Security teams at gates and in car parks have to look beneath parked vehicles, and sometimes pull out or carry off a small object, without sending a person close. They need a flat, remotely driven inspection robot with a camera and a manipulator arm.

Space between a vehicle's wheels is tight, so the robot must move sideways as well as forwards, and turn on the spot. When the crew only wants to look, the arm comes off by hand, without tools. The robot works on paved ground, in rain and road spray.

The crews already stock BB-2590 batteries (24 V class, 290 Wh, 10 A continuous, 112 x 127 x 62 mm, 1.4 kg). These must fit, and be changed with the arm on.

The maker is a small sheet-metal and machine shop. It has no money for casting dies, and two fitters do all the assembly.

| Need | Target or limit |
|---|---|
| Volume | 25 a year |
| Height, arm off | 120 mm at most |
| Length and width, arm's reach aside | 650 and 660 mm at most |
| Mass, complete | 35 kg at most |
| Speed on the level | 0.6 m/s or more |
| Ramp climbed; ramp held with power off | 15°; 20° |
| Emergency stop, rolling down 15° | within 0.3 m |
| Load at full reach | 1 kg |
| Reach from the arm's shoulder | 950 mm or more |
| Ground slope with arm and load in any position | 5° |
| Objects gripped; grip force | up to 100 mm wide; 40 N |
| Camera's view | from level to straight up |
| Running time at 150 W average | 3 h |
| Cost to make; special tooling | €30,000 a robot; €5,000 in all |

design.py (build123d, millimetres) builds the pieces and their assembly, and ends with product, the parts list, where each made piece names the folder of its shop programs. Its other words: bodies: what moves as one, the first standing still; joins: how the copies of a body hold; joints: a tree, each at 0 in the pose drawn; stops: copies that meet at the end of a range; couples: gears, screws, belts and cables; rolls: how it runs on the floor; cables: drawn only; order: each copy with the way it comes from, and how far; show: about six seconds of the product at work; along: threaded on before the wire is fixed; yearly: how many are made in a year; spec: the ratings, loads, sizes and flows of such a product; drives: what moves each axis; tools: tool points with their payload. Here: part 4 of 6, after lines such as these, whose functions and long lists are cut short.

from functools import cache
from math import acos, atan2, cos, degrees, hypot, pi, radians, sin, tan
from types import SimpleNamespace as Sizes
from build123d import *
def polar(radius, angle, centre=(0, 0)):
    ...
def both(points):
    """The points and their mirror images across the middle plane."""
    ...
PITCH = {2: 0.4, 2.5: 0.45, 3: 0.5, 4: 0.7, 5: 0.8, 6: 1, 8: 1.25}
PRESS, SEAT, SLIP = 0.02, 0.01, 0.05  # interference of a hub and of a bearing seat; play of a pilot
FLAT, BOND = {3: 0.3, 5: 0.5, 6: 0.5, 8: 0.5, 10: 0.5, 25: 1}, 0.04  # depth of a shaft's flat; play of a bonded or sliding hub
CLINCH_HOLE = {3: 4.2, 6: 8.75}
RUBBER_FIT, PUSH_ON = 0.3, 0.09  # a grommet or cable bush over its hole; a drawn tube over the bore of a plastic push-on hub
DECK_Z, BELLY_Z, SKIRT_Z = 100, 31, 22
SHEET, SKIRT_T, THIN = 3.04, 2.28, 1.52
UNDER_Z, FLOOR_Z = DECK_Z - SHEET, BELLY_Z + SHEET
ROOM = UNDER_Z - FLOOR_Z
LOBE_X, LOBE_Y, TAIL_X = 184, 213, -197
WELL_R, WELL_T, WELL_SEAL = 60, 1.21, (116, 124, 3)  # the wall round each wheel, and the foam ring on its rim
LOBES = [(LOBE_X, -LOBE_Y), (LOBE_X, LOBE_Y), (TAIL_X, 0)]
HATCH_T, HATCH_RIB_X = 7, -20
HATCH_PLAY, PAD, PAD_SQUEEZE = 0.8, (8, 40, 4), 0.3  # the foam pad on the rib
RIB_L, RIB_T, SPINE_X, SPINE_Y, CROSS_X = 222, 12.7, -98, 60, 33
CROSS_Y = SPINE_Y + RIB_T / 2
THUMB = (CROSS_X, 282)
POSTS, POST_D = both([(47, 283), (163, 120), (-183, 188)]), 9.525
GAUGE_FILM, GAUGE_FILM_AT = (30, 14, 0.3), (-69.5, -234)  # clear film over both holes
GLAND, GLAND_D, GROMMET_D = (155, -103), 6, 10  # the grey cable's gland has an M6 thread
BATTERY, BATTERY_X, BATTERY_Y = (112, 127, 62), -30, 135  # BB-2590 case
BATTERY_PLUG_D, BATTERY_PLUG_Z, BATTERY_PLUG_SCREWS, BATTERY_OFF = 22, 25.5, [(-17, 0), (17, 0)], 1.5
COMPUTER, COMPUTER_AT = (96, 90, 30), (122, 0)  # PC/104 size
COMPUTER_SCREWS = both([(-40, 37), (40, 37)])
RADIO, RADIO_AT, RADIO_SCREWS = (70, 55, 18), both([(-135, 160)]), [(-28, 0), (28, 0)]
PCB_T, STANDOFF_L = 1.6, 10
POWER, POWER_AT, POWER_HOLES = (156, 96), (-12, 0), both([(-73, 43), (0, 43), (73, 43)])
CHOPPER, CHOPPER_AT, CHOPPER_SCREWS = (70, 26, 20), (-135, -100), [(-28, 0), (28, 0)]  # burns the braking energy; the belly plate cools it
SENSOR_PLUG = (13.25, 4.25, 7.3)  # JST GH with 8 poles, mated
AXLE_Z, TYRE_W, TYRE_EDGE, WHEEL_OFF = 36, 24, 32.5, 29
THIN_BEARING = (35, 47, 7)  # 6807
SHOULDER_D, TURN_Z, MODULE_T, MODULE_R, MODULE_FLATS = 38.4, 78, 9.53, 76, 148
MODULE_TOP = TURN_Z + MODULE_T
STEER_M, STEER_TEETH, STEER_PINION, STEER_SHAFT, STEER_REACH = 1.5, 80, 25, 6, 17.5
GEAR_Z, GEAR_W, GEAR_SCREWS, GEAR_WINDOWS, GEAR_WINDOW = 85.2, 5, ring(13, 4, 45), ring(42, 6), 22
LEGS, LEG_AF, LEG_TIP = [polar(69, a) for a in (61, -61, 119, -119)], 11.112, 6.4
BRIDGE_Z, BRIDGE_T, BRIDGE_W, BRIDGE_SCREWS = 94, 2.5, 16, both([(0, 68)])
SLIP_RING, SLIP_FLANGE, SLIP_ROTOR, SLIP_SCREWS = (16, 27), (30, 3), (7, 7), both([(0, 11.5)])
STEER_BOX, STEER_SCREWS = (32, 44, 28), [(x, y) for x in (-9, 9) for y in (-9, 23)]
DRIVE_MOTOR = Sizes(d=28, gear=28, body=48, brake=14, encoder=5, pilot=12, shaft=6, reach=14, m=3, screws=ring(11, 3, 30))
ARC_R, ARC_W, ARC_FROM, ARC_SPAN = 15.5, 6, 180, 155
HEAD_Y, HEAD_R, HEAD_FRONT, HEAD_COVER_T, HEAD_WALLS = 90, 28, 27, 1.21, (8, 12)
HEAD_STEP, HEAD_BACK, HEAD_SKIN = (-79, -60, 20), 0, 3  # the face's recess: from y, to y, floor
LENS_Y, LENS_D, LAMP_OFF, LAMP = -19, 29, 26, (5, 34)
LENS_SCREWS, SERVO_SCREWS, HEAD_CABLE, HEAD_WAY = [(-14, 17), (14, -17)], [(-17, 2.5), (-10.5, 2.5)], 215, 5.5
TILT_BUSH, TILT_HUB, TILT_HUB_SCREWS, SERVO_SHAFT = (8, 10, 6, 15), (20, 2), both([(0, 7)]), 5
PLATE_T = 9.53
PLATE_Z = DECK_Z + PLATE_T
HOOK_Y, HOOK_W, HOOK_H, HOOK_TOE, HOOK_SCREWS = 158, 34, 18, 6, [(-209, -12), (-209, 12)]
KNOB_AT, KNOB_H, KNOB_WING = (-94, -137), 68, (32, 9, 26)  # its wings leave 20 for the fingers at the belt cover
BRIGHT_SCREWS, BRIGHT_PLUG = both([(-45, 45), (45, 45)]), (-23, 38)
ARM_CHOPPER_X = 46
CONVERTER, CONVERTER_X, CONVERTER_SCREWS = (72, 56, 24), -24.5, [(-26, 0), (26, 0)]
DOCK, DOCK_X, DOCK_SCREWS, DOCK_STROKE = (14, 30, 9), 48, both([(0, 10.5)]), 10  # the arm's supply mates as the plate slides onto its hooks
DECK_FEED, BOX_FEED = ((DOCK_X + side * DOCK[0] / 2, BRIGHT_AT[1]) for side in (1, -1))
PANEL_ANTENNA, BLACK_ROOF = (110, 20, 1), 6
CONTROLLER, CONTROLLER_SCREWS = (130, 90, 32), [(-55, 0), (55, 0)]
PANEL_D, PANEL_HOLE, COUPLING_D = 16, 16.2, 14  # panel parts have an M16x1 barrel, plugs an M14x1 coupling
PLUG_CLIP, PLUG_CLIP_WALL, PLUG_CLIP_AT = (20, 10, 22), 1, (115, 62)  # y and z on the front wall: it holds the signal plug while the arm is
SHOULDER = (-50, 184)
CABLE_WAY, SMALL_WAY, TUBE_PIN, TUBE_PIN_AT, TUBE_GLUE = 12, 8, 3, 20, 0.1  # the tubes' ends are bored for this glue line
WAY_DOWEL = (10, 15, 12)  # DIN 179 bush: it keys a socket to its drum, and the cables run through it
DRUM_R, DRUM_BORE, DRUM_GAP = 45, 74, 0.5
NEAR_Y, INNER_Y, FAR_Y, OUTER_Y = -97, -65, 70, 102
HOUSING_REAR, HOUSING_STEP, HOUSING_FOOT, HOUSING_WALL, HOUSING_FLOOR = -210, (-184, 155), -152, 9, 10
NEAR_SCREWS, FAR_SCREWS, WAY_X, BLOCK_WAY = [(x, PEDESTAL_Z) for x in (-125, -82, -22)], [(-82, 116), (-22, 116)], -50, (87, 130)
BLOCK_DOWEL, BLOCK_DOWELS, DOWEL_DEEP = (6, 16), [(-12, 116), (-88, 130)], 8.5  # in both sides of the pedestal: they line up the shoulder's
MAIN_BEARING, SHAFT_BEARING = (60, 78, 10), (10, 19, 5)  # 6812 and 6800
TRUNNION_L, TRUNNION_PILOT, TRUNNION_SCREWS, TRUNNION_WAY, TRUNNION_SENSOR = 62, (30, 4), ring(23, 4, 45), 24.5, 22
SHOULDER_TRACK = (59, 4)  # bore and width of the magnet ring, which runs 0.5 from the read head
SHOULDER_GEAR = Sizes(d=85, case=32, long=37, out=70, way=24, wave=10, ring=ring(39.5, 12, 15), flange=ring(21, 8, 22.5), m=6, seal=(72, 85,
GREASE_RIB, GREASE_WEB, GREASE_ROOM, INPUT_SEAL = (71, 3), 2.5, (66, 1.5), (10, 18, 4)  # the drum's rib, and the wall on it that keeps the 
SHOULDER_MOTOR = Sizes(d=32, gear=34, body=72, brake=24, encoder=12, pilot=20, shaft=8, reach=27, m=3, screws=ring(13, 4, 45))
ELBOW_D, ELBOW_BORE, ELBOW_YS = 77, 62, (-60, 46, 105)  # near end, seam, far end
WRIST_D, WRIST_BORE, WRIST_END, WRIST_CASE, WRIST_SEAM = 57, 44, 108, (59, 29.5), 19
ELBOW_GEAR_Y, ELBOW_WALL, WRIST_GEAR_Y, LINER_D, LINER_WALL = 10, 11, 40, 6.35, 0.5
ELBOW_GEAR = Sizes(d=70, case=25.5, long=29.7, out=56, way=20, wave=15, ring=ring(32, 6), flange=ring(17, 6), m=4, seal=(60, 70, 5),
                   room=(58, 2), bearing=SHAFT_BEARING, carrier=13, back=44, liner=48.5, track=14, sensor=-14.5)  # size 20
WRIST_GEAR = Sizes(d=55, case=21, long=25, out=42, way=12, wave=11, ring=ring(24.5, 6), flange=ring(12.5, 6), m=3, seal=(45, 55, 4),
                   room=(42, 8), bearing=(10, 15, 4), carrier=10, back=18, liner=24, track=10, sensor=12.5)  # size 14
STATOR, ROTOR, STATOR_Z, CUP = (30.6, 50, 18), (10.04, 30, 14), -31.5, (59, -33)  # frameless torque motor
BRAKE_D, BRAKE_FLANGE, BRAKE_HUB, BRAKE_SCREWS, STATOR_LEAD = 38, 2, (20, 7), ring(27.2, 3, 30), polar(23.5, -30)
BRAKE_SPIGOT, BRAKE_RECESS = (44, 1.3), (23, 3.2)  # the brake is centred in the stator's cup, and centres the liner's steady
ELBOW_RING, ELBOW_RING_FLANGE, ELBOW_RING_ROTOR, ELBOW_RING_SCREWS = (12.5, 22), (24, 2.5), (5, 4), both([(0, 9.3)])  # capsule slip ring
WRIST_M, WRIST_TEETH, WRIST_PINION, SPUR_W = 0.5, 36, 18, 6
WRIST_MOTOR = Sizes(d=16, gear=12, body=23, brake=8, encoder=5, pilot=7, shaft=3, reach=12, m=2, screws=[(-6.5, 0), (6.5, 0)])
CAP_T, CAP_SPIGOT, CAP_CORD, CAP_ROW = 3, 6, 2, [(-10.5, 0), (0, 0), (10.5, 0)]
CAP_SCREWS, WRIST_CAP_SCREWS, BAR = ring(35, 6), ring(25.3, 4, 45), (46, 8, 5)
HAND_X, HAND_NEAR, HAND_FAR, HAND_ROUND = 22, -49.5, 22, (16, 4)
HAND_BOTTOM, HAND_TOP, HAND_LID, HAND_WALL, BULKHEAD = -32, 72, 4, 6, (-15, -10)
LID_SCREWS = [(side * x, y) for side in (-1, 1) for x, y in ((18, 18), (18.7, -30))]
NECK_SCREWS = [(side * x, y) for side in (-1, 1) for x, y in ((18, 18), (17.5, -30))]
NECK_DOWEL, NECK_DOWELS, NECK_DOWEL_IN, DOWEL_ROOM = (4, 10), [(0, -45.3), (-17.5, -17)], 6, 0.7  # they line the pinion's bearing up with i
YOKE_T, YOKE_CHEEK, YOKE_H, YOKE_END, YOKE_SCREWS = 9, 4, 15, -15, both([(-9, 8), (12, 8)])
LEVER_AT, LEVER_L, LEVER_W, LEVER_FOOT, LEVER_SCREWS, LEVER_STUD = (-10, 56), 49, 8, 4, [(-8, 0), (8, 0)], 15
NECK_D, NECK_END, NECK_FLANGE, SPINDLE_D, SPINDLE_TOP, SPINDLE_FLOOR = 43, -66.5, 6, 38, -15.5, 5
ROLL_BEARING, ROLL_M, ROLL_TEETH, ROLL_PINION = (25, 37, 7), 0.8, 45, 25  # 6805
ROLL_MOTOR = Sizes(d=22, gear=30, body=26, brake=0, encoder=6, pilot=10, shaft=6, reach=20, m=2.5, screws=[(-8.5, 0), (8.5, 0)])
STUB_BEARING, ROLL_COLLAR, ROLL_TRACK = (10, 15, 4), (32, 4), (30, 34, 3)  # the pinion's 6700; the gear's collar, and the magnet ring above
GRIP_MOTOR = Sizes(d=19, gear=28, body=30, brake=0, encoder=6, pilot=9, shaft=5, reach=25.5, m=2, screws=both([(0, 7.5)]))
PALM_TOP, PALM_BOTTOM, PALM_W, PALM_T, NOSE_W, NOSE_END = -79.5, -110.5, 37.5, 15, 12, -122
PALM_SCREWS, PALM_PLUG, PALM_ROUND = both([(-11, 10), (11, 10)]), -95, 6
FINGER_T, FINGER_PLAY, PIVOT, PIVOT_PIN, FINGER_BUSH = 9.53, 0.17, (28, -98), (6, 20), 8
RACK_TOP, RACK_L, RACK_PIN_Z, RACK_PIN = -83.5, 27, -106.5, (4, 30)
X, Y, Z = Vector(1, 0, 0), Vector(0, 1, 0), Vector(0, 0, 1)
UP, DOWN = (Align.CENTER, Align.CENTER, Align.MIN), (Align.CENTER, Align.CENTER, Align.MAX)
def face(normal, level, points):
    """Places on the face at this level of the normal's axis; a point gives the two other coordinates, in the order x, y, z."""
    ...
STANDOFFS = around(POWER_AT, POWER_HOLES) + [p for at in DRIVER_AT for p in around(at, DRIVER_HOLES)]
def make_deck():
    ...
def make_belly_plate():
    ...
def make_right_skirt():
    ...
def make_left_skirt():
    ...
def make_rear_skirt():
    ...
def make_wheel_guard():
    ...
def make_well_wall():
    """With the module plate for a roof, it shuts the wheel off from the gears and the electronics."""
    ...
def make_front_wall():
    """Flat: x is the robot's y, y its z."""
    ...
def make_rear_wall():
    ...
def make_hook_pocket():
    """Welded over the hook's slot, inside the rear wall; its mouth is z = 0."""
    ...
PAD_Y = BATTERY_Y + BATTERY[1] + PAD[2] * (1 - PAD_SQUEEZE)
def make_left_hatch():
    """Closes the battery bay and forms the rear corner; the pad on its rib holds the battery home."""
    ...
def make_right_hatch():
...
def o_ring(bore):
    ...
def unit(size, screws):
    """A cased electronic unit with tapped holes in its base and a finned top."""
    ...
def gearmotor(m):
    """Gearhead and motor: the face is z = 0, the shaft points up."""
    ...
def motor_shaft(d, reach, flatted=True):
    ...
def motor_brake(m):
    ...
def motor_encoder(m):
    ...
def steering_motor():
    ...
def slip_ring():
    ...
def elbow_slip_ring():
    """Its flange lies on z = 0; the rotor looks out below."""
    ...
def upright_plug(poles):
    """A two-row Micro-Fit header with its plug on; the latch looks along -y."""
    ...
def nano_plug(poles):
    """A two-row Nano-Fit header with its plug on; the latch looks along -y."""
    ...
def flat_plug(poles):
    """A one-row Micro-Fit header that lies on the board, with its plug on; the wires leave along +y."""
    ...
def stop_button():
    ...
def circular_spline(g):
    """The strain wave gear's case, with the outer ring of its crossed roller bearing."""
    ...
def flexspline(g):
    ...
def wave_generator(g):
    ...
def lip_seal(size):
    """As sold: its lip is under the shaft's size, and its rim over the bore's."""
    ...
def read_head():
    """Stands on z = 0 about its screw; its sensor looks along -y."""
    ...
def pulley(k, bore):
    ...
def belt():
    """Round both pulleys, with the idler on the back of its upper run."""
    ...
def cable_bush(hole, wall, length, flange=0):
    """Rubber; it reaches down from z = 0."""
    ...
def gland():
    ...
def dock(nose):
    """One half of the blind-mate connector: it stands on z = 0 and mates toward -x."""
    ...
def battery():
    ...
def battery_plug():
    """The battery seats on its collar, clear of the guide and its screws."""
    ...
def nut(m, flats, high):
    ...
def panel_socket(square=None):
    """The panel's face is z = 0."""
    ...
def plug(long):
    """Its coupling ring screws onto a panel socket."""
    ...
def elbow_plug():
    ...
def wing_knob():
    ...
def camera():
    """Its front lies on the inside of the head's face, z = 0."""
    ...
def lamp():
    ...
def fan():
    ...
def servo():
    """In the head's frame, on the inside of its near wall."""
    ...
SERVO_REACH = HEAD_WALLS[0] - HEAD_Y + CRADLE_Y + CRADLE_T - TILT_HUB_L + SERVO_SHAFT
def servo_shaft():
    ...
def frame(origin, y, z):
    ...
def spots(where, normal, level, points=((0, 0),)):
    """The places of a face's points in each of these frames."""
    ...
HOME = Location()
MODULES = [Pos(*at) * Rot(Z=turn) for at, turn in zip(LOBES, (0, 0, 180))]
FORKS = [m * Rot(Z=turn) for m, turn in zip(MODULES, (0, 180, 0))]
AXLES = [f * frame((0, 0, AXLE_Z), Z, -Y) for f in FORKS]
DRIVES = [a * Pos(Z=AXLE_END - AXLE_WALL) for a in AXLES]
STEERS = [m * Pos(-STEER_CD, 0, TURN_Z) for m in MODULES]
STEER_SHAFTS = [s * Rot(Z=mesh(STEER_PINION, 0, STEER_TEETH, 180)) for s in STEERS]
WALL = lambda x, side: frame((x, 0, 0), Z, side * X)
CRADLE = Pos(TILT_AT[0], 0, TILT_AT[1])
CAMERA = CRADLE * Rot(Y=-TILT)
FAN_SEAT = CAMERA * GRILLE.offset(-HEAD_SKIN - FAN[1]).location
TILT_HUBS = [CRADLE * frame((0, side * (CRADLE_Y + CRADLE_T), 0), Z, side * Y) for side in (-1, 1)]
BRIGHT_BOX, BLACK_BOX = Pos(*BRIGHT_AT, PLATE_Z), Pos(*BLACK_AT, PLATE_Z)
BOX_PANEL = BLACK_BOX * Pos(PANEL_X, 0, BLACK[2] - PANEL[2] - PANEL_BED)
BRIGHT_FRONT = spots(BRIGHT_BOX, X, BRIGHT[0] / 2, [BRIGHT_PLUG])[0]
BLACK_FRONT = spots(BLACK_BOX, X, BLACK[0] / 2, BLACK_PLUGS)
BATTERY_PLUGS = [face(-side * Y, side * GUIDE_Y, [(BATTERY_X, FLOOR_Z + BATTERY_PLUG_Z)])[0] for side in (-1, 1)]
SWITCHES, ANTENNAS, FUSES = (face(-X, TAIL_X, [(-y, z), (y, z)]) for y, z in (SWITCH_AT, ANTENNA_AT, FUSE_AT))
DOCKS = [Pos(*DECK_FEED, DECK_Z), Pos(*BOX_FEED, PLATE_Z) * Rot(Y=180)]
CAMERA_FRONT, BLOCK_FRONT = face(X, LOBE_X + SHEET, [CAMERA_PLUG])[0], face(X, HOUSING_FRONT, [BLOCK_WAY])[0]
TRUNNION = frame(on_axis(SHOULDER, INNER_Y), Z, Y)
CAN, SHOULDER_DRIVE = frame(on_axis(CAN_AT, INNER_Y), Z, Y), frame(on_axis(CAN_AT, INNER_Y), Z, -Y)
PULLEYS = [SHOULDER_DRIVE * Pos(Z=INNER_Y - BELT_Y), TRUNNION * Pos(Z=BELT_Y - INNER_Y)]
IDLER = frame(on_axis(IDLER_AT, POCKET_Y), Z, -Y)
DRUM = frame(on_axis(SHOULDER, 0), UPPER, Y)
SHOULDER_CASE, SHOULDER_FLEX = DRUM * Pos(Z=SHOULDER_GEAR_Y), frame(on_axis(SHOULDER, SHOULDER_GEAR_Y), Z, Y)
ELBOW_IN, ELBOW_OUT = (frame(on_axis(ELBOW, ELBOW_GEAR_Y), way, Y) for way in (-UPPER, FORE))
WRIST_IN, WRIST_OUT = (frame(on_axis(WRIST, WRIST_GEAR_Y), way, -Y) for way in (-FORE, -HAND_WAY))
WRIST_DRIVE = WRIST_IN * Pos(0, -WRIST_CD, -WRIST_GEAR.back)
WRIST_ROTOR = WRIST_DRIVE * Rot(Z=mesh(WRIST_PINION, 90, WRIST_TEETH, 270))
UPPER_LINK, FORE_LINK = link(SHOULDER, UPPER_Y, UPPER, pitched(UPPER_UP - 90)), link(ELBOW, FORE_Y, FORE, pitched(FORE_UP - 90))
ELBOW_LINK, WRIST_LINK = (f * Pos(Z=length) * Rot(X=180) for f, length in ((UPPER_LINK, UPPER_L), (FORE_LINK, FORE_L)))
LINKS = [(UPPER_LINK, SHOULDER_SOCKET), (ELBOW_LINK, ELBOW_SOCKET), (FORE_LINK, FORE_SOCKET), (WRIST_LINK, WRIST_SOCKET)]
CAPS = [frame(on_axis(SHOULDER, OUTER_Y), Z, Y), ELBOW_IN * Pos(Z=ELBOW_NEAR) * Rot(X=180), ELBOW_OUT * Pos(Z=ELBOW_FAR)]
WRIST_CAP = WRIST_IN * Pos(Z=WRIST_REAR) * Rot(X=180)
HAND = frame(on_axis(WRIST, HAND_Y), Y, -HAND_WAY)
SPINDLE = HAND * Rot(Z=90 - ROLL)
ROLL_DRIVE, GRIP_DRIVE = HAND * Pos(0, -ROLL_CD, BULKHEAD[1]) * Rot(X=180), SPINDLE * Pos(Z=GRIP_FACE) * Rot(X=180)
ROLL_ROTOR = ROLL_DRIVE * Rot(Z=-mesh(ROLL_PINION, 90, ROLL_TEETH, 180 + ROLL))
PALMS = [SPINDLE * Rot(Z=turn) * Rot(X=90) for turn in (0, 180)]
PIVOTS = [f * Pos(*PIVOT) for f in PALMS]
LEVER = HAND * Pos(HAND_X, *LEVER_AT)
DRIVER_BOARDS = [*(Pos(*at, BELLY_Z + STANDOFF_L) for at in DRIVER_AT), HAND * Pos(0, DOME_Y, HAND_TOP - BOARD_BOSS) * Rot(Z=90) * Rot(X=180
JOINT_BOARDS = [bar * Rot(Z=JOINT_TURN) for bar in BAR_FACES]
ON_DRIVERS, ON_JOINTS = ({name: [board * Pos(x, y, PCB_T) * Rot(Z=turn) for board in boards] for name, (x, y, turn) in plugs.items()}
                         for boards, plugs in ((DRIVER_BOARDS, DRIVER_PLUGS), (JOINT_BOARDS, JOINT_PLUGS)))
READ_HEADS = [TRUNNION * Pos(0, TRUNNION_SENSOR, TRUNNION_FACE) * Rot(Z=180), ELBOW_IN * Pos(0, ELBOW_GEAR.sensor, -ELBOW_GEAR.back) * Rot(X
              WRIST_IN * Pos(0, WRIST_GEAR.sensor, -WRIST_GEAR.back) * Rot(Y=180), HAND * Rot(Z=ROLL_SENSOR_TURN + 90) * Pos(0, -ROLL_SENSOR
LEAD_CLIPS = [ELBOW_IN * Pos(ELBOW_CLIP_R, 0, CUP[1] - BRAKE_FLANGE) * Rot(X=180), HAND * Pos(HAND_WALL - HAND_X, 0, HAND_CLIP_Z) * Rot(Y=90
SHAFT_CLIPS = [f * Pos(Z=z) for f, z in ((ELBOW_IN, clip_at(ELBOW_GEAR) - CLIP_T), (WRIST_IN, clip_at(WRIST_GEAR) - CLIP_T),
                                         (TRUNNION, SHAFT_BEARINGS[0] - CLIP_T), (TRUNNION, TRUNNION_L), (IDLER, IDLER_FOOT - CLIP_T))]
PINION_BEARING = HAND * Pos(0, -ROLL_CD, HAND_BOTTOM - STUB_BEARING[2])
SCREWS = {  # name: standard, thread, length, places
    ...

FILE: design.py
    "Wrist motor screw": ("ISO4762", 2, 12, spots(WRIST_DRIVE, Z, WRIST_GEAR.back - WRIST_GEAR.room[1] - 3, WRIST_MOTOR.screws)),
    "Read head screw": ("ISO4762", 2, 10, spots(READ_HEADS, Z, 6)),
    "Cap screw": ("ISO7380", 2.5, 8, spots(CAPS, Z, CAP_T, CAP_SCREWS) + spots(WRIST_CAP, Z, CAP_T, WRIST_CAP_SCREWS)),
    "Bar screw": ("ISO7380", 2.5, 6, spots(CAPS, Z, CAP_T, CAP_ROW)),
    "Yoke screw": ("ISO7380", 3, 10, spots(HAND, X, HAND_X + YOKE_CHEEK, YOKE_SCREWS) + spots(HAND, -X, -HAND_X - YOKE_CHEEK, YOKE_SCREWS)),
    "Lid screw": ("ISO10642", 2.5, 10, spots(HAND, Z, HAND_TOP + HAND_LID, LID_SCREWS)),
    "Neck screw": ("ISO10642", 2.5, 12, spots(HAND, -Z, HAND_BOTTOM - NECK_FLANGE, NECK_SCREWS)),
    "Port screw": ("ISO7380", 3, 5, [HAND * at for at in PORTS]),
    "Lever screw": ("ISO4762", 3, 10, spots(LEVER, X, LEVER_FOOT, LEVER_SCREWS)),
    "Lever stud": ("ISO4762", 3, 8, spots(LEVER, -Y, -LEVER_W / 2, [(LEVER_STUD, 0)])),
    "Roll motor screw": ("ISO4762", 2.5, 10, spots(ROLL_DRIVE, Z, BULKHEAD[1] - BULKHEAD[0], ROLL_MOTOR.screws)),
    "Roll set screw": ("ISO4026", 3, 4, spots(SPINDLE, X, ROLL_BEARING[0] / 2 - FLAT[ROLL_BEARING[0]] + 4, [(0, ROLL_SET_Z)])),
    "Grip motor screw": ("ISO4762", 2, 6, spots(GRIP_DRIVE, Z, SPINDLE_FLOOR - 2.2, GRIP_MOTOR.screws)),
    "Palm screw": ("ISO4762", 3, 40, spots(SPINDLE, -Z, PALM_BOTTOM, PALM_SCREWS)),
    "Pivot screw": ("ISO7380", 3, 10, spots(PALMS, Z, PALM_T, [(side * PIVOT[0], PIVOT[1]) for side in (-1, 1)])),
    "Grease screw": ("ISO7380", 2.5, 6, spots(PALMS, Z, PALM_T, [(0, PALM_PLUG)])),
    "Clip screw": ("ISO7380", 3, 5, face(X, LOBE_X + SHEET + PLUG_CLIP_WALL, [PLUG_CLIP_AT])),
}


def each(places, piece):
    return [at * piece for at in places]


def screws(name):
    *size, places = SCREWS[name]
    return each(places, screw(*size))


def behind(places, wall):
    return [at * Pos(Z=-wall) * Rot(X=180) for at in places]


def stacked(where, levels):
    return [f * Pos(Z=z) for f in (where if isinstance(where, list) else [where]) for z in levels]


if __name__ == "__main__":
    assembly = Compound(children=[
        HOME * make_belly_plate(),  # Belly plate-1
        HOME * make_deck(),  # Deck-1
        Pos(*LOBES[0]) * make_right_skirt(),  # Right skirt-1
        Pos(*LOBES[1]) * make_left_skirt(),  # Left skirt-1
        MODULES[2] * make_rear_skirt(),  # Rear skirt-1
        *each([m * Rot(Z=180) for m in MODULES], make_wheel_guard()),  # Wheel guard
        *each(MODULES, make_well_wall()),  # Well wall
        *each(stacked(MODULES, [TURN_Z - WELL_SEAL[2]]), sleeve(*WELL_SEAL)),  # Well seal
        WALL(LOBE_X, 1) * make_front_wall(),  # Front wall-1
        *each([WALL(TAIL_X + SHEET, -1), WALL(TAIL_X, 1)], make_rear_wall()),  # Rear wall
        *each(face(X, TAIL_X + SHEET, [(side * HOOK_Y, DECK_Z - HOOK_H + HOOK_TOE / 2) for side in (-1, 1)]), make_hook_pocket()),  # Hook pocket
        HOME * make_right_hatch(),  # Right hatch-1
        HOME * make_left_hatch(),  # Left hatch-1
        Pos(Z=FLOOR_Z) * make_right_guide(),  # Right guide-1
        Pos(Z=FLOOR_Z) * make_left_guide(),  # Left guide-1
        *each([f for side in (-1, 1) for f in (frame((SPINE_X, side * SPINE_Y, FLOOR_Z), Z, -Y), frame((CROSS_X, side * CROSS_Y, FLOOR_Z), Z, side * X))], make_rib()),  # Rib
        *each(face(Z, FLOOR_Z, POSTS), make_deck_post()),  # Deck post
        *each(face(Z, BELLY_Z, STANDOFFS), sleeve(3, CLINCH_HOLE[3], STANDOFF_L)),  # Standoff
        *each(face(-Z, UNDER_Z, [KNOB_AT]), clinch_nut(6, 11.05, 4.08)),  # Deck nut
        face(-Z, UNDER_Z, [KNOB_AT])[0] * turned((5.6, 0), (6.5, 0), (6.5, 9.4), (0, 9.4), (0, 8.4), (5.6, 8.4)),  # Nut cap-1
        Pos(*GAUGE_FILM_AT, DECK_Z) * Box(*GAUGE_FILM, align=UP),  # Gauge film-1
        face(-Z, UNDER_Z, [GLAND])[0] * gland(),  # Gland-1
        DOCKS[0] * dock(nose=False),  # Dock socket-1
        DOCKS[1] * dock(nose=True),  # Dock plug-1
        face(-Z, UNDER_Z, [DECK_FEED])[0] * cable_bush(GROMMET_D, 1.8, SHEET, 14),  # Deck grommet-1
        face(Z, PLATE_Z + THIN, [BOX_FEED])[0] * cable_bush(GROMMET_D, 1.8, THIN, 14),  # Box grommet-1
        *each([face(-side * Y, side * PAD_Y, [(HATCH_RIB_X, FLOOR_Z + BATTERY[2] / 2)])[0] for side in (-1, 1)], Box(*PAD, align=UP)),  # Battery pad
        *each(FUSES, turned((0, -26), (PANEL_D / 2, -26), (PANEL_D / 2, 0), (9.5, 0), (9.5, 2), (7, 2), (7, 5, 1), (0, 5))),  # Fuse holder
        *each([Pos(BATTERY_X, side * BATTERY_Y, FLOOR_Z) * Rot(Z=90 - 90 * side) for side in (-1, 1)], battery()),  # Battery
        *each(BATTERY_PLUGS, battery_plug()),  # Battery plug
        Pos(*COMPUTER_AT, FLOOR_Z) * unit(COMPUTER, COMPUTER_SCREWS),  # Master computer-1
        Pos(*RADIO_AT[0], FLOOR_Z) * unit(RADIO, RADIO_SCREWS),  # Command radio-1

        Pos(*RADIO_AT[1], FLOOR_Z) * unit(RADIO, RADIO_SCREWS),  # Video transmitter-1
        Pos(*CHOPPER_AT, FLOOR_Z) * unit(CHOPPER, CHOPPER_SCREWS),  # Base chopper-1
        *each(ANTENNAS, turned((0, -9), (3, -9, 0.5), (3, 0), (5, 0), (4, 34, 1.5), (0, 34))),  # Antenna
        *each(behind(ANTENNAS, SHEET), nut(6, 10, 3.2)),  # Antenna nut
        SWITCHES[0] * turned((0, -24), (PANEL_D / 2, -24), (PANEL_D / 2, 0), (9.5, 0), (9.5, 2), (6, 2), (6, 4, 1), (0, 4)),  # Main switch-1
        SWITCHES[1] * stop_button(),  # Stop button-1
        *each(behind([*SWITCHES, CAMERA_FRONT], SHEET) + behind([BRIGHT_FRONT], THIN) + behind(FUSES, SHEET), nut(PANEL_D, 19, 3)),  # Panel nut
        Pos(*POWER_AT, BELLY_Z + STANDOFF_L) * make_power_board(),  # Power board-1
        *each(DRIVER_BOARDS, make_driver_board()),  # Driver board
        *each(JOINT_BOARDS, make_joint_board()),  # Joint board
        *each(ON_DRIVERS["bus"], nano_plug(6)),  # Bus plug
        *each(ON_JOINTS["bus"], nano_plug(6)),  # Feed plug
        *each(ON_JOINTS["link"], flat_plug(4)),  # Link plug
        *each(ON_DRIVERS["motors"] + ON_JOINTS["motors"], upright_plug(6)),  # Motor plug
        *each(ON_DRIVERS["sensors"] + ON_JOINTS["sensors"], Box(*SENSOR_PLUG, align=UP)),  # Sensor plug

        *each(MODULES, make_module_plate()),  # Module plate
        *each(spots(MODULES, Z, 0, LEGS), make_module_leg()),  # Module leg
        *each(stacked(MODULES, [TURN_Z]), make_retainer()),  # Retainer
        *each(MODULES, make_bridge()),  # Bridge
        *each(stacked(MODULES, [TURN_Z]), outer_ring(THIN_BEARING)),  # Steering outer ring
        *each(stacked(MODULES, [TURN_Z]), inner_ring(THIN_BEARING)),  # Steering inner ring
        *each(stacked(MODULES, [BRIDGE_Z]), slip_ring()),  # Slip ring
        *each(stacked(FORKS, [SLIP_BOTTOM - SLIP_ROTOR[1]]), dowel(SLIP_ROTOR[0], SLIP_ROTOR[1] + 9.9)),  # Slip ring rotor
        *each(STEERS, steering_motor()),  # Steering motor
        *each(STEER_SHAFTS, motor_shaft(STEER_SHAFT, STEER_REACH)),  # Steering motor shaft
        *each(stacked(STEER_SHAFTS, [GEAR_Z - TURN_Z - 0.2]), make_steering_pinion()),  # Steering pinion
        *each(FORKS, make_steering_gear()),  # Steering gear
        *each(FORKS, make_fork()),  # Fork
        *each(AXLES, make_axle()),  # Axle
        *each(DRIVES, gearmotor(DRIVE_MOTOR)),  # Drive motor
        *each(DRIVES, motor_brake(DRIVE_MOTOR)),  # Drive brake
        *each(DRIVES, motor_encoder(DRIVE_MOTOR)),  # Drive encoder
        *each(DRIVES, motor_shaft(DRIVE_MOTOR.shaft, DRIVE_MOTOR.reach)),  # Drive motor shaft
        *each(stacked(AXLES, WHEEL_BEARINGS), inner_ring(THIN_BEARING)),  # Wheel inner ring
        *each(stacked(AXLES, WHEEL_BEARINGS), outer_ring(THIN_BEARING)),  # Wheel outer ring
        *each(stacked(AXLES, [WHEEL_CLIP]), snap_ring(THIN_BEARING[0])),  # Axle circlip
        *each(AXLES, make_wheel_hub()),  # Wheel hub
        *each(stacked(AXLES, [WHEEL_OFF]), make_tyre()),  # Tyre
        *each(AXLES, make_drive_disc()),  # Drive disc

        HOME * make_camera_mount(),  # Camera mount-1
        CRADLE * make_camera_cradle(),  # Camera cradle-1
        HOME * make_camera_tray(),  # Camera tray-1
        CAMERA * make_camera_head(),  # Camera head-1
        CAMERA * make_camera_cover(),  # Camera cover-1
        *each(TILT_HUBS, make_tilt_hub()),  # Tilt hub
        *each([at for side in (-1, 1) for at in spots(CAMERA, side * Y, side * HEAD_Y)],
              turned((4, 1 - TILT_BUSH[2]), (5 + PRESS, 1 - TILT_BUSH[2], 0.3), (5 + PRESS, 0), (TILT_BUSH[3] / 2, 0), (TILT_BUSH[3] / 2, 1), (4, 1))),  # Tilt bush
        *each(spots(CAMERA, X, HEAD_FRONT - HEAD_SKIN, [(LENS_Y, 0)]), camera()),  # Camera
        *each(spots(CAMERA, X, HEAD_FRONT - HEAD_SKIN, [(LENS_Y + side * LAMP_OFF, 0) for side in (-1, 1)]), lamp()),  # Lamp
        FAN_SEAT * fan(),  # Fan-1
        CAMERA * servo(),  # Tilt servo-1
        *each(spots(CRADLE, -Y, HEAD_WALLS[0] - HEAD_Y), servo_shaft()),  # Tilt servo shaft
        *each(spots(CAMERA, Y, -HEAD_Y, [polar(ARC_R, HEAD_CABLE)]), sleeve(3.2, HEAD_WAY + RUBBER_FIT, HEAD_WALLS[0])),  # Cable sleeve

        HOME * make_adapter_plate(),  # Adapter plate-1
        *each([Pos(Y=side * HOOK_Y) for side in (-1, 1)], make_plate_hook()),  # Plate hook
        *each(face(Z, PLATE_Z, both([THUMB])), make_thumb_screw()),  # Thumb screw
        Pos(*KNOB_AT, PLATE_Z) * wing_knob(),  # Wing knob-1
        BRIGHT_BOX * make_bright_base(),  # Bright base-1
        BRIGHT_BOX * make_bright_cover(),  # Bright cover-1
        *each(spots(BRIGHT_BOX, Z, 2 * THIN, BRIGHT_SCREWS), clinch_nut(3, 6.3, 1.5)),  # Cover nut
        BRIGHT_BOX * Pos(CONVERTER_X, 0, THIN) * unit(CONVERTER, CONVERTER_SCREWS),  # Arm converter-1
        BRIGHT_BOX * Pos(ARM_CHOPPER_X, 0, THIN) * Rot(Z=90) * unit(CHOPPER, CHOPPER_SCREWS),  # Arm chopper-1
        *each(behind(SCREWS["Earth screw"][3], THIN), nut(3, 5.5, 2.4)),  # Earth nut
        BLACK_BOX * make_black_box(),  # Black box-1
        BOX_PANEL * make_box_panel(),  # Box panel-1
        BOX_PANEL * Box(*PANEL_ANTENNA, align=DOWN),  # Panel antenna-1
        BLACK_BOX * unit(CONTROLLER, CONTROLLER_SCREWS),  # Arm controller-1
        BRIGHT_FRONT * panel_socket((52, 35)),  # Power socket-1
        BRIGHT_FRONT * plug(56),  # Power plug-1
        *each([CAMERA_FRONT, BLACK_FRONT[0], BLOCK_FRONT], panel_socket()),  # Panel socket
        CAMERA_FRONT * plug(26),  # Camera plug-1
        face(X, LOBE_X + SHEET, [PLUG_CLIP_AT])[0] * plug_clip(),  # Plug clip-1
        BLACK_FRONT[0] * plug(36),  # Signal plug-1
        BLOCK_FRONT * elbow_plug(),  # Arm plug-1
        BLACK_FRONT[1] * turned((0, -14), (PANEL_D / 2, -14), (PANEL_D / 2, 0), (11, 0), (11, 4), (9, 4), (8.5, 28, 1.5), (0, 28)),  # Channel knob-1

        HOME * make_pedestal(),  # Pedestal-1
        HOME * make_belt_housing(),  # Belt housing-1
        HOME * make_belt_cover(),  # Belt cover-1
        HOME * make_far_block(),  # Far block-1
        *each(face(Y, FAR_Y - DOWEL_DEEP, BLOCK_DOWELS) + face(-Y, INNER_Y + DOWEL_DEEP, BLOCK_DOWELS), dowel(*BLOCK_DOWEL)),  # Block dowel
        *each(face(-Y, POCKET_Y, [(WAY_X, WAY_Z)]) + face(Y, BLOCK_WAY[0] - 8, [(WAY_X, WAY_Z)]), cable_bush(CABLE_WAY, 0.7, 25)),  # Pedestal bush
        face(-Y, POCKET_Y, [(SHOULDER[0], SHOULDER[1] - TRUNNION_WAY)])[0] * cable_bush(SMALL_WAY, 0.6, HOUSING_FLOOR + TRUNNION_FACE),  # Trunnion bush-1
        TRUNNION * make_trunnion(),  # Trunnion-1
        TRUNNION * make_shoulder_shaft(),  # Shoulder shaft-1
        *each(stacked(TRUNNION, SHAFT_BEARINGS) + stacked(ELBOW_IN, [clip_at(ELBOW_GEAR) + k * SHAFT_BEARING[2] for k in (0, 1)]), inner_ring(SHAFT_BEARING)),  # Shaft inner ring
        *each(stacked(TRUNNION, SHAFT_BEARINGS) + stacked(ELBOW_IN, [clip_at(ELBOW_GEAR) + k * SHAFT_BEARING[2] for k in (0, 1)]), outer_ring(SHAFT_BEARING)),  # Shaft outer ring
        DRUM * Pos(Z=MAIN_Y) * inner_ring(MAIN_BEARING),  # Main inner ring-1
        DRUM * Pos(Z=MAIN_Y) * outer_ring(MAIN_BEARING),  # Main outer ring-1
        CAN * make_motor_can(),  # Motor can-1
        SHOULDER_DRIVE * gearmotor(SHOULDER_MOTOR),  # Shoulder motor-1
        SHOULDER_DRIVE * motor_brake(SHOULDER_MOTOR),  # Shoulder brake-1
        SHOULDER_DRIVE * motor_encoder(SHOULDER_MOTOR),  # Shoulder encoder-1
        SHOULDER_DRIVE * motor_shaft(SHOULDER_MOTOR.shaft, SHOULDER_MOTOR.reach),  # Shoulder motor shaft-1
        PULLEYS[0] * pulley(0, SHOULDER_MOTOR.shaft),  # Motor pulley-1
        PULLEYS[1] * pulley(1, SHAFT_BEARING[0]),  # Shaft pulley-1
        HOME * belt(),  # Belt-1
        IDLER * make_idler_eccentric(),  # Idler eccentric-1
        *each(stacked(IDLER, [IDLER_FOOT, IDLER_FOOT + SHAFT_BEARING[2]]), inner_ring(SHAFT_BEARING)),  # Idler inner ring
        *each(stacked(IDLER, [IDLER_FOOT, IDLER_FOOT + SHAFT_BEARING[2]]), outer_ring(SHAFT_BEARING)),  # Idler outer ring
        DRUM * make_shoulder_drum(),  # Shoulder drum-1
        DRUM * Pos(Z=GREASE_Y) * make_grease_wall(),  # Grease wall-1
        DRUM * Pos(Z=GREASE_Y + GREASE_WEB) * Rot(X=180) * lip_seal(INPUT_SEAL),  # Input seal-1
        SHOULDER_CASE * circular_spline(SHOULDER_GEAR),  # Shoulder circular spline-1
        SHOULDER_FLEX * flexspline(SHOULDER_GEAR),  # Shoulder flexspline-1
        SHOULDER_FLEX * wave_generator(SHOULDER_GEAR),  # Shoulder wave generator-1
        DRUM * Pos(Z=DRUM_TO - 1 - SHOULDER_GEAR.seal[2]) * lip_seal(SHOULDER_GEAR.seal),  # Shoulder seal-1
        DRUM * Pos(Z=MAIN_Y + MAIN_BEARING[2] + 1.5) * sleeve(SHOULDER_TRACK[0], DRUM_BORE - 0.06, SHOULDER_TRACK[1]),  # Shoulder magnet ring-1
        *each(READ_HEADS, read_head()),  # Read head

        UPPER_LINK * make_shoulder_socket(),  # Shoulder socket-1
        UPPER_LINK * make_upper_tube(),  # Upper tube-1
        ELBOW_LINK * make_elbow_socket(),  # Elbow socket-1
        FORE_LINK * make_forearm_socket(),  # Forearm socket-1
        FORE_LINK * make_forearm_tube(),  # Forearm tube-1
        WRIST_LINK * make_wrist_socket(),  # Wrist socket-1
        *each([at for f, s in LINKS for at in spots(f, X, -s.tube.d / 2, [(0, s.top + TUBE_PIN_AT)])], dowel(TUBE_PIN, 6)),  # Tube pin
        *each([f * Pos(Z=s.drum + 5) for f, s in LINKS], drill_bush(*WAY_DOWEL)),  # Socket bush
        ELBOW_IN * make_elbow_housing(),  # Elbow housing-1
        ELBOW_IN * make_elbow_carrier(),  # Elbow carrier-1
        ELBOW_IN * make_elbow_shaft(),  # Elbow shaft-1
        ELBOW_IN * Pos(Z=STATOR_Z) * sleeve(*STATOR),  # Elbow stator-1
        ELBOW_IN * Pos(Z=STATOR_Z + (STATOR[2] - ROTOR[2]) / 2) * sleeve(*ROTOR),  # Elbow rotor-1
        ELBOW_IN * ring_brake(),  # Elbow brake-1
        ELBOW_IN * Pos(Z=CUP[1] - BRAKE_HUB[1]) * sleeve(ROTOR[0], *BRAKE_HUB),  # Elbow brake hub-1
        ELBOW_IN * Pos(Z=BRAKE_RECESS[1] - ELBOW_GEAR.back) * Rot(X=180) * make_liner_steady(),  # Liner steady-1
        *each(LEAD_CLIPS, lead_clip()),  # Lead clip
        ELBOW_IN * circular_spline(ELBOW_GEAR),  # Elbow circular spline-1
        ELBOW_OUT * flexspline(ELBOW_GEAR),  # Elbow flexspline-1
        ELBOW_IN * wave_generator(ELBOW_GEAR),  # Elbow wave generator-1
        ELBOW_IN * Pos(Z=ELBOW_SEAM - 1 - ELBOW_GEAR.seal[2]) * lip_seal(ELBOW_GEAR.seal),  # Elbow seal-1
        ELBOW_OUT * make_elbow_output(),  # Elbow output-1
        ELBOW_OUT * make_elbow_liner(),  # Elbow liner-1
        ELBOW_OUT * Pos(Z=ELBOW_FLOOR) * elbow_slip_ring(),  # Elbow slip ring-1
        ELBOW_IN * Pos(Z=ELBOW_FLOOR - ELBOW_RING_ROTOR[1]) * dowel(ELBOW_RING_ROTOR[0], ELBOW_RING_ROTOR[1] + 9.9),  # Elbow slip ring rotor-1
        WRIST_OUT * make_wrist_liner(),  # Wrist liner-1
        ELBOW_OUT * Pos(Z=-ELBOW_GEAR.liner) * sleeve(LINER_D - PUSH_ON, ELBOW_GEAR.track, 3),  # Elbow magnet ring-1
        WRIST_OUT * Pos(Z=-WRIST_GEAR.liner) * sleeve(LINER_D - PUSH_ON, WRIST_GEAR.track, 3),  # Wrist magnet ring-1
        *each(SHAFT_CLIPS, snap_ring(SHAFT_BEARING[0])),  # Shaft circlip
        *each(CAPS, make_drum_cap()),  # Drum cap
        *each(stacked(CAPS, [-CAP_SPIGOT / 2]), o_ring(ELBOW_BORE)),  # Cap ring
        *each(CAPS, make_board_bar()),  # Board bar
        WRIST_IN * make_wrist_drum(),  # Wrist drum-1
        WRIST_IN * make_wrist_case(),  # Wrist case-1
        WRIST_CAP * make_wrist_cap(),  # Wrist cap-1
        WRIST_CAP * Pos(Z=-CAP_SPIGOT / 2) * o_ring(WRIST_BORE),  # Wrist cap ring-1
        WRIST_IN * make_wrist_shaft(),  # Wrist shaft-1
        *each(stacked(WRIST_IN, [clip_at(WRIST_GEAR) + k * WRIST_GEAR.bearing[2] for k in (0, 1)]), inner_ring(WRIST_GEAR.bearing)),  # Wrist inner ring
        *each(stacked(WRIST_IN, [clip_at(WRIST_GEAR) + k * WRIST_GEAR.bearing[2] for k in (0, 1)]), outer_ring(WRIST_GEAR.bearing)),  # Wrist outer ring
        WRIST_ROTOR * Pos(Z=WRIST_GEAR.back - 1.25 - SPUR_W) * make_wrist_pinion(),  # Wrist pinion-1
        WRIST_DRIVE * gearmotor(WRIST_MOTOR),  # Wrist motor-1
        WRIST_DRIVE * motor_brake(WRIST_MOTOR),  # Wrist brake-1
        WRIST_DRIVE * motor_encoder(WRIST_MOTOR),  # Wrist encoder-1
        WRIST_ROTOR * motor_shaft(WRIST_MOTOR.shaft, WRIST_MOTOR.reach),  # Wrist motor shaft-1
        WRIST_IN * circular_spline(WRIST_GEAR),  # Wrist circular spline-1
        WRIST_OUT * flexspline(WRIST_GEAR),  # Wrist flexspline-1
        WRIST_IN * wave_generator(WRIST_GEAR),  # Wrist wave generator-1
        WRIST_IN * Pos(Z=WRIST_CASE[1] - WRIST_GEAR.seal[2]) * lip_seal(WRIST_GEAR.seal),  # Wrist seal-1

        WRIST_OUT * make_wrist_yoke(),  # Wrist yoke-1
        HAND * make_hand_body(),  # Hand body-1
        HAND * make_hand_lid(),  # Hand lid-1
        spots(HAND, Y, HAND_FAR)[0] * cable_bush(CABLE_WAY, 1.5, HAND_WALL),  # Hand bush-1
        LEVER * make_lever(),  # Lever-1
        HAND * make_neck(),  # Neck-1
        *each(spots(HAND, -Z, HAND_BOTTOM + NECK_DOWEL_IN, NECK_DOWELS), dowel(*NECK_DOWEL)),  # Neck dowel
        *each(stacked(HAND, ROLL_BEARINGS), inner_ring(ROLL_BEARING)),  # Roll inner ring
        *each(stacked(HAND, ROLL_BEARINGS), outer_ring(ROLL_BEARING)),  # Roll outer ring
        SPINDLE * make_spindle(),  # Spindle-1
        SPINDLE * make_roll_gear(),  # Roll gear-1

        ROLL_ROTOR * Pos(Z=BULKHEAD[1] - ROLL_GEAR_Z - SPUR_W) * make_roll_pinion(),  # Roll pinion-1
        SPINDLE * Pos(Z=ROLL_TRACK_Z) * sleeve(*ROLL_TRACK),  # Roll magnet ring-1
        SPINDLE * Pos(Z=ROLL_CLIP) * snap_ring(ROLL_BEARING[0]),  # Roll circlip-1
        PINION_BEARING * inner_ring(STUB_BEARING),  # Pinion inner ring-1
        PINION_BEARING * outer_ring(STUB_BEARING),  # Pinion outer ring-1
        ROLL_DRIVE * gearmotor(ROLL_MOTOR),  # Roll motor-1
        ROLL_DRIVE * motor_encoder(ROLL_MOTOR),  # Roll encoder-1
        ROLL_ROTOR * motor_shaft(ROLL_MOTOR.shaft, ROLL_MOTOR.reach),  # Roll motor shaft-1
        GRIP_DRIVE * gearmotor(GRIP_MOTOR),  # Grip motor-1
        GRIP_DRIVE * motor_encoder(GRIP_MOTOR),  # Grip encoder-1
        GRIP_DRIVE * motor_shaft(GRIP_MOTOR.shaft, GRIP_MOTOR.reach, flatted=False),  # Lead screw-1
        *each(PALMS, make_palm_half()),  # Palm half
        *each(PIVOTS, make_finger()),  # Finger
        *each(stacked(PIVOTS, [-FINGER_T / 2]), sleeve(PIVOT_PIN[0], FINGER_BUSH + 1.5 * PRESS, FINGER_T)),  # Finger bush
        *each(PIVOTS, make_pivot_pin()),  # Pivot pin
        PALMS[0] * make_rack(),  # Rack-1
        PALMS[0] * Pos(0, RACK_PIN_Z, -RACK_PIN[1] / 2) * dowel(RACK_PIN[0] + 2 * PRESS, RACK_PIN[1]),  # Rack pin-1

        *screws("Deck screw"),  # Deck screw
        *screws("Frame screw"),  # Frame screw
        *screws("Unit screw"),  # Unit screw
        *screws("Hatch screw"),  # Hatch screw
        *screws("Dock socket screw"),  # Dock socket screw
        *screws("Dock plug screw"),  # Dock plug screw
        *screws("Leg screw"),  # Leg screw
        *screws("Battery plug screw"),  # Battery plug screw
        *screws("Power board screw"),  # Power board screw
        *screws("Driver screw"),  # Driver screw
        *screws("Drive motor screw"),  # Drive motor screw
        *screws("Axle screw"),  # Axle screw
        *screws("Disc screw"),  # Disc screw
        *screws("Disc set screw"),  # Disc set screw
        *screws("Gear screw"),  # Gear screw
        *screws("Retainer screw"),  # Retainer screw
        *screws("Steering motor screw"),  # Steering motor screw
        *screws("Pinion set screw"),  # Pinion set screw
        *screws("Bridge screw"),  # Bridge screw
        *screws("Slip ring screw"),  # Slip ring screw
        *screws("Rotor set screw"),  # Rotor set screw
        *screws("Mount screw"),  # Mount screw
        *screws("Mount top screw"),  # Mount top screw
        *screws("Cheek screw"),  # Cheek screw
        *screws("Cradle screw"),  # Cradle screw
        *screws("Tray screw"),  # Tray screw
        *screws("Camera screw"),  # Camera screw
        *screws("Fan screw"),  # Fan screw
        *screws("Servo screw"),  # Servo screw
        *screws("Camera cover screw"),  # Camera cover screw
        *screws("Tilt hub screw"),  # Tilt hub screw
        *screws("Servo shaft screw"),  # Servo shaft screw
        *screws("Hook screw"),  # Hook screw
        *screws("Box screw"),  # Box screw
        *screws("Earth screw"),  # Earth screw
        *screws("Foot screw"),  # Foot screw
        *screws("Housing screw"),  # Housing screw
        *screws("Block screw"),  # Block screw
        *screws("Belt cover screw"),  # Belt cover screw
        *screws("Trunnion screw"),  # Trunnion screw
        *screws("Can screw"),  # Can screw
        *screws("Shoulder motor screw"),  # Shoulder motor screw
        *screws("Pulley set screw"),  # Pulley set screw
        *screws("Idler screw"),  # Idler screw
        *screws("Shoulder gear screw"),  # Shoulder gear screw
        *screws("Shoulder flange screw"),  # Shoulder flange screw
        *screws("Upper socket screw"),  # Upper socket screw
        *screws("Forearm socket screw"),  # Forearm socket screw
        *screws("Elbow gear screw"),  # Elbow gear screw
        *screws("Elbow flange screw"),  # Elbow flange screw
        *screws("Elbow ring screw"),  # Elbow ring screw
        *screws("Elbow brake screw"),  # Elbow brake screw
        *screws("Wrist gear screw"),  # Wrist gear screw
        *screws("Wrist flange screw"),  # Wrist flange screw
        *screws("Wrist motor screw"),  # Wrist motor screw
        *screws("Read head screw"),  # Read head screw
        *screws("Cap screw"),  # Cap screw
        *screws("Bar screw"),  # Bar screw
        *screws("Yoke screw"),  # Yoke screw
        *screws("Lid screw"),  # Lid screw
        *screws("Neck screw"),  # Neck screw
        *screws("Port screw"),  # Port screw
        *screws("Lever screw"),  # Lever screw
        *screws("Lever stud"),  # Lever stud
        *screws("Roll motor screw"),  # Roll motor screw
        *screws("Roll set screw"),  # Roll set screw
        *screws("Grip motor screw"),  # Grip motor screw
        *screws("Palm screw"),  # Palm screw
        *screws("Pivot screw"),  # Pivot screw
        *screws("Grease screw"),  # Grease screw
        *screws("Clip screw"),  # Clip screw
    ])


# ================================================================ Product
def n(name, *numbers):
    return [f"{name}-{k}" for k in numbers or [1]]


def one(*names):
    return [f"{name}-1" for name in names]


def upto(name, count):
    return n(name, *range(1, count + 1))


def share(name, k, groups):
    """The k-th of so many equal lots of these screws."""
    per = len(SCREWS[name][3]) // groups
    return n(name, *range(k * per + 1, k * per + per + 1))


def every(*names):
    return [copy for name in names for copy in share(name, 0, 1)]


def xyz(v):
    return [round(c, 4) for c in v]


def point(place, *at):
    return xyz((place * Pos(*at)).position)


def way(place, direction=Z):
    return (place * Pos(direction)).position - place.position


def thread(male, d, start, end, pitch=None):
    return {"male": male, "d": d, "pitch": pitch or PITCH[d], "from": list(start), "to": list(end)}


def holes(m, points, top, bottom):
    return [thread(False, m, (*p, top), (*p, bottom)) for p in points]


# ---------------------------------------------------------------- Pieces
SHEET_AL, BAR_AL, GEAR_STEEL, STAINLESS = "aluminium 5052-H32", "aluminium 6061-T6", "alloy steel 42CrMo4", "stainless steel 303"
WHITE, BLACK_COAT, BARE = "#f1efe8 paint", "#101012 anodised", "aluminium"
MADE = [  # material, finish, pieces
    (SHEET_AL, WHITE, "Belly plate, Deck, Right skirt, Left skirt, Rear skirt, Wheel guard, Well wall, Front wall, Rear wall, Right guide, Left guide"),
    (BAR_AL, WHITE, "Right hatch, Left hatch, Hook pocket"),
    (SHEET_AL, BARE, "Retainer, Camera cradle, Camera cover, Bright base, Bright cover"),
    (BAR_AL, BARE, "Rib, Deck post, Module plate, Module leg, Bridge, Fork, Axle, Wheel hub, Camera mount, Camera tray, Camera head, "
                   "Adapter plate, Plate hook, Trunnion, Elbow carrier, Board bar"),
    (BAR_AL, BLACK_COAT, "Black box, Pedestal, Belt housing, Belt cover, Far block, Motor can, Shoulder drum, Shoulder socket, Upper tube, Elbow socket, Forearm socket, "
                         "Forearm tube, Wrist socket, Elbow housing, Elbow output, Drum cap, Wrist drum, Wrist case, Wrist cap, Wrist yoke, Hand body, Hand lid, Lever, Neck, Spindle, Palm half"),
    ("aluminium 7075-T6", "#6a6c6e anodised", "Finger, Steering gear"),
    (GEAR_STEEL, "blackened steel", "Steering pinion, Shoulder shaft, Elbow shaft, Wrist shaft, Wrist pinion, Roll gear, Roll pinion"),
    (STAINLESS, "stainless steel", "Tilt hub, Thumb screw, Pivot pin"),
    ("stainless steel 304", "stainless steel", "Elbow liner, Wrist liner"),
    ("phosphor bronze", "bronze", "Rack"),
    ("rubber", "black rubber", "Tyre"),
    ("FR4", "green plastic", "Driver board, Joint board, Power board"),
    (BAR_AL, BARE, "Idler eccentric, Grease wall"),
    ("aluminium 7075-T6", BARE, "Drive disc"),
    ("phosphor bronze", "bronze", "Liner steady"),
    ("ASA", "#17171a plastic", "Box panel"),
]
pieces = {name: {"folder": name.lower().replace(" ", "_"), "material": material, "finish": finish} for material, finish, names in MADE for name in names.split(", ")}
pieces["Module leg"]["threads"] = [thread(True, 8, (0, 0, TURN_Z + 2.5), (0, 0, MODULE_TOP))]
pieces["Module plate"]["threads"] = holes(8, LEGS, TURN_Z, MODULE_TOP)
pieces["Thumb screw"]["threads"] = [thread(True, 6, (0, 0, -PLATE_T), (0, 0, -THUMB_L))]
pieces["Rib"]["threads"] = [thread(False, 6, (THUMB[1] - CROSS_Y, ROOM, 0), (THUMB[1] - CROSS_Y, ROOM - 15, 0))]
DARK_SCREWS = ("Yoke screw", "Lid screw", "Neck screw", "Lever screw", "Block screw", "Palm screw")
pieces |= {name: {"bought": f"{standard} M{m}x{length}", "finish": "blackened steel" if name in DARK_SCREWS else "stainless steel"} for name, (standard, m, length, _) in SCREWS.items()}
# The reducers' screws carry the joints' torque by friction. They are of class 12.9, and tightened to 1.8 N m (M3), 4.2 N m (M4) and 12 N m (M6)
# The palm's screws have the gear screws' size and colour, and so their class.
for name in ("Shoulder gear screw", "Shoulder flange screw", "Elbow gear screw", "Elbow flange screw", "Wrist gear screw", "Wrist flange screw", "Palm screw"):
    pieces[name] = {"bought": pieces[name]["bought"] + " 12.9", "finish": "blackened steel"}


def buy(name, what, grams=None, finish="steel", threads=None, **more):
    pieces[name] = {"bought": what, "finish": finish, **more, **({"grams": grams} if grams else {}), **({"threads": threads} if threads else {})}


def buy_motor(name, what, m, grams, shaft=None):
    buy(f"{name} motor", what, grams, threads=holes(m.m, m.screws, 0, -6))
    buy(shaft or f"{name} motor shaft", what, round(m.shaft ** 2 * (m.reach + 8) * 0.006, 1))
    buy(f"{name} encoder", what, round((m.d - 8) ** 2 * m.encoder * 0.002, 1), "black plastic")
    if m.brake:
        buy(f"{name} brake", what, round(m.d ** 2 * m.brake * 0.004), "blackened steel")


def buy_reducer(name, size, g, grams):
    what = f"strain wave reducer size {size}, 100:1, with crossed roller bearing"
    buy(f"{name} circular spline", what, round(0.5 * grams))
    buy(f"{name} flexspline", what, round(0.35 * grams), threads=holes(g.m, g.flange, g.long, g.long - 9))
    buy(f"{name} wave generator", what, round(0.15 * grams))
    buy(f"{name} seal", "radial lip seal {}x{}x{}".format(*g.seal), finish="black rubber", material="rubber NBR")


def buy_bearing(name, what, grams=None):
    for side in ("inner", "outer"):
        buy(f"{name} {side} ring", what, grams and grams / 2)


barrel = lambda long: thread(True, PANEL_D, (0, 0, 0), (0, 0, -long), 1)
socket_threads = [barrel(12), thread(True, COUPLING_D, (0, 0, 2.5), (0, 0, 9), 1)]
coupling = [thread(False, COUPLING_D, (0, 0, 2.5), (0, 0, 10), 1)]
buy("Standoff", f"STANDOFF M3x{STANDOFF_L}")
buy("Deck nut", "CLINCH M6")
buy("Cover nut", "CLINCH M3")
buy("Nut cap", "plastic cap 11.2 x 13 x 9.4", 0.5, "black plastic")
buy("Gauge film", "self-adhesive clear polycarbonate film {}x{}x{}".format(*GAUGE_FILM), 0.2, "#e4e9ea plastic")
buy("Plug clip", "stainless spring clip for 18 mm, with a hole for M3", 5, "stainless steel")
buy("Antenna nut", "ISO4035 M6")
buy("Earth nut", "ISO4032 M3")
buy("Panel nut", "panel nut M16x1", 3, threads=[thread(False, PANEL_D, (0, 0, 0), (0, 0, 3), 1)])
buy("Gland", "cable gland M6x1 for 2 to 3.2 mm", 3, "brass", [thread(True, GLAND_D, (0, 0, 0), (0, 0, -5))])
for name, what in (("Deck grommet", "cable grommet 6.4 x 10 x 3"), ("Box grommet", "cable grommet 6.4 x 10 x 1.5"), ("Cable sleeve", "cable bush 3.2 x 5.5 x 8"),
                   ("Pedestal bush", "cable bush 10.6 x 12 x 25"), ("Trunnion bush", "cable bush 6.8 x 8 x 21"), ("Hand bush", "cable bush 9 x 12 x 6")):
    buy(name, what, finish="black rubber", material="rubber")
buy("Battery pad", "self-adhesive foam pad {}x{}x{}".format(*PAD), finish="black rubber", material="foam")
buy("Well seal", "self-adhesive foam ring {}x{}x{}".format(*WELL_SEAL), finish="black rubber", material="foam")
buy("Socket bush", "drill bush DIN 179 A {}x{}x{}".format(*WAY_DOWEL), 9)
buy("Fuse holder", "panel fuse holder 20 A with 10 A slow fuse 6.3x32", 14, "black plastic", [barrel(14)])
buy("Dock socket", "floating blind-mate socket 4 poles 20 A", 8, "black plastic", holes(3, DOCK_SCREWS, 0, 7))
buy("Dock plug", "floating blind-mate plug 4 poles 20 A", 8, "black plastic", holes(3, DOCK_SCREWS, 0, 7))
buy("Battery", "BB-2590 lithium-ion battery 24 V 290 Wh, 10 A continuous, with protection, thermistor and pull strap", 1400, "#5a5f45 plastic")
buy("Battery plug", "BB-2590 battery connector 18 A", 25, "black plastic", holes(3, BATTERY_PLUG_SCREWS, 0, 6))
buy("Master computer", "PC/104 computer 5 V 4 W with CAN and frame grabber", 320, BARE, holes(3, COMPUTER_SCREWS, 0, 8))
buy("Command radio", "900 MHz data radio 12 V 3 W", 110, BARE, holes(3, RADIO_SCREWS, 0, 8))
buy("Video transmitter", "2.4 GHz video transmitter 12 V 5 W", 110, BARE, holes(3, RADIO_SCREWS, 0, 8))
buy("Antenna", "stub antenna with M6 stud", 10, "black plastic", [thread(True, 6, (0, 0, 0), (0, 0, -9))])
buy("Main switch", "latching panel switch 36 V 25 A", 20, "black plastic", [barrel(14)])
buy("Stop button", "emergency stop button 30 V 3 A with 40 mm mushroom", 35, "red plastic", [barrel(14)])
buy("Arm converter", "DC converter 18 to 36 V in, 24 V 240 W", 260, BARE, holes(3, CONVERTER_SCREWS, 0, 8))
for name, volts in (("Base chopper", 34.5), ("Arm chopper", 26.5)):
    buy(name, f"shunt regulator with resistor, set to {volts} V, 100 W for 60 s", 70, BARE, holes(3, CHOPPER_SCREWS, 0, 8))
for name, what, grams in (("Motor plug", "upright header 2x3", 2), ("Link plug", "right-angle header 1x4", 1.5)):
    buy(name, f"Micro-Fit 3.0 {what} with its plug, 5 A a contact", grams, "black plastic")
for name in ("Feed plug", "Bus plug"):
    buy(name, "Nano-Fit upright header 2x3 with its plug, 6 A a contact", 1.5, "black plastic")
buy("Sensor plug", "JST GH upright header 8 poles with its plug", 0.5, "#e8e4d4 plastic")
buy("Arm controller", "arm controller 12 V 6 W with radio and CAN", 380, BARE, holes(3, CONTROLLER_SCREWS, 0, 8))
buy("Panel antenna", "self-adhesive flat dipole antenna 900 MHz with coaxial lead and plug", 3, "black plastic")
buy("Power socket", "flanged circular socket 4 poles 13 A", 25, "black plastic", socket_threads)
buy("Panel socket", "circular panel socket 8 poles 13 A", 12, "blackened steel", socket_threads)
buy("Power plug", "circular plug 4 poles 13 A with boot", 30, "#3a3636 plastic", coupling)
buy("Signal plug", "circular plug 8 poles with boot", 20, "black plastic", coupling)
buy("Camera plug", "short circular plug 8 poles", 15, "blackened steel", coupling)
buy("Arm plug", "right-angle circular plug 8 poles 13 A", 12, "black plastic", coupling)
buy("Channel knob", "rotary switch 12 V with knob", 25, "black plastic", [barrel(14)])
buy("Wing knob", "wing screw M6x20 with long neck", 26, "black plastic", [thread(True, 6, (0, 0, 0), (0, 0, -20))])
buy("Camera", "colour camera module 12 V 2 W, IP67", 70, "black plastic", holes(2.5, LENS_SCREWS, 0, -6))
buy("Lamp", "LED strip lamp 12 V 1.5 W, IP67", 4, "#202224 plastic")
buy("Fan", "fan 50 x 10, 12 V 1 W, IP67", 18, "black plastic")
buy("Tilt servo", "wing servo 5 V, 0.6 N m", 24, "black plastic", [thread(False, 2.5, (x, HEAD_WALLS[0] - HEAD_Y, z), (x, HEAD_WALLS[0] - HEAD_Y + 6, z)) for x, z in SERVO_SCREWS])
buy("Tilt servo shaft", "wing servo 5 V, 0.6 N m", 2, "brass", holes(2.5, [(0, 0)], SERVO_REACH, SERVO_REACH - 7))
buy("Tilt bush", "flanged plain bearing 8x10x6", 1, "#d8d2b0 plastic", material="acetal (POM)")
buy("Finger bush", "plain bearing 6x8x9.5", 2, "bronze", material="sintered bronze")
buy("Slip ring", "slip ring 8 ways 5 A with absolute encoder", 22, "black plastic", holes(2.5, SLIP_SCREWS, 0, -SLIP_FLANGE[1]))
buy("Slip ring rotor", "slip ring 8 ways 5 A with absolute encoder", 3, "black plastic")
buy("Elbow slip ring", "capsule slip ring 6 ways 3 A", 9, "black plastic")
buy("Elbow slip ring rotor", "capsule slip ring 6 ways 3 A", 1, "black plastic")
buy("Steering motor", "right-angle gear motor 24 V 15 W, 32:1", 270, threads=holes(3, STEER_SCREWS, 0, -8))
buy("Steering motor shaft", "right-angle gear motor 24 V 15 W, 32:1", 7)
buy_motor("Drive", "planetary gear motor 24 V 40 W, 26:1, with 0.06 N m power-off brake and encoder", DRIVE_MOTOR, 270)
buy_motor("Shoulder", "planetary gear motor 24 V 70 W, 6:1, with 0.4 N m power-off brake and encoder", SHOULDER_MOTOR, 480)
buy("Elbow stator", "frameless brushless three-phase motor 24 V 60 W, 0.4 N m, with three Hall sensors in its slots", 125)
buy("Elbow rotor", "frameless brushless three-phase motor 24 V 60 W, 0.4 N m, with three Hall sensors in its slots", 55)
buy("Elbow brake", "power-off ring brake 24 V 4 W, 0.5 N m", 75, "blackened steel", holes(2, [(0, ELBOW_GEAR.sensor)], -ELBOW_GEAR.back, 6 - ELBOW_GEAR.back))
buy("Elbow brake hub", "power-off ring brake 24 V 4 W, 0.5 N m", 12)
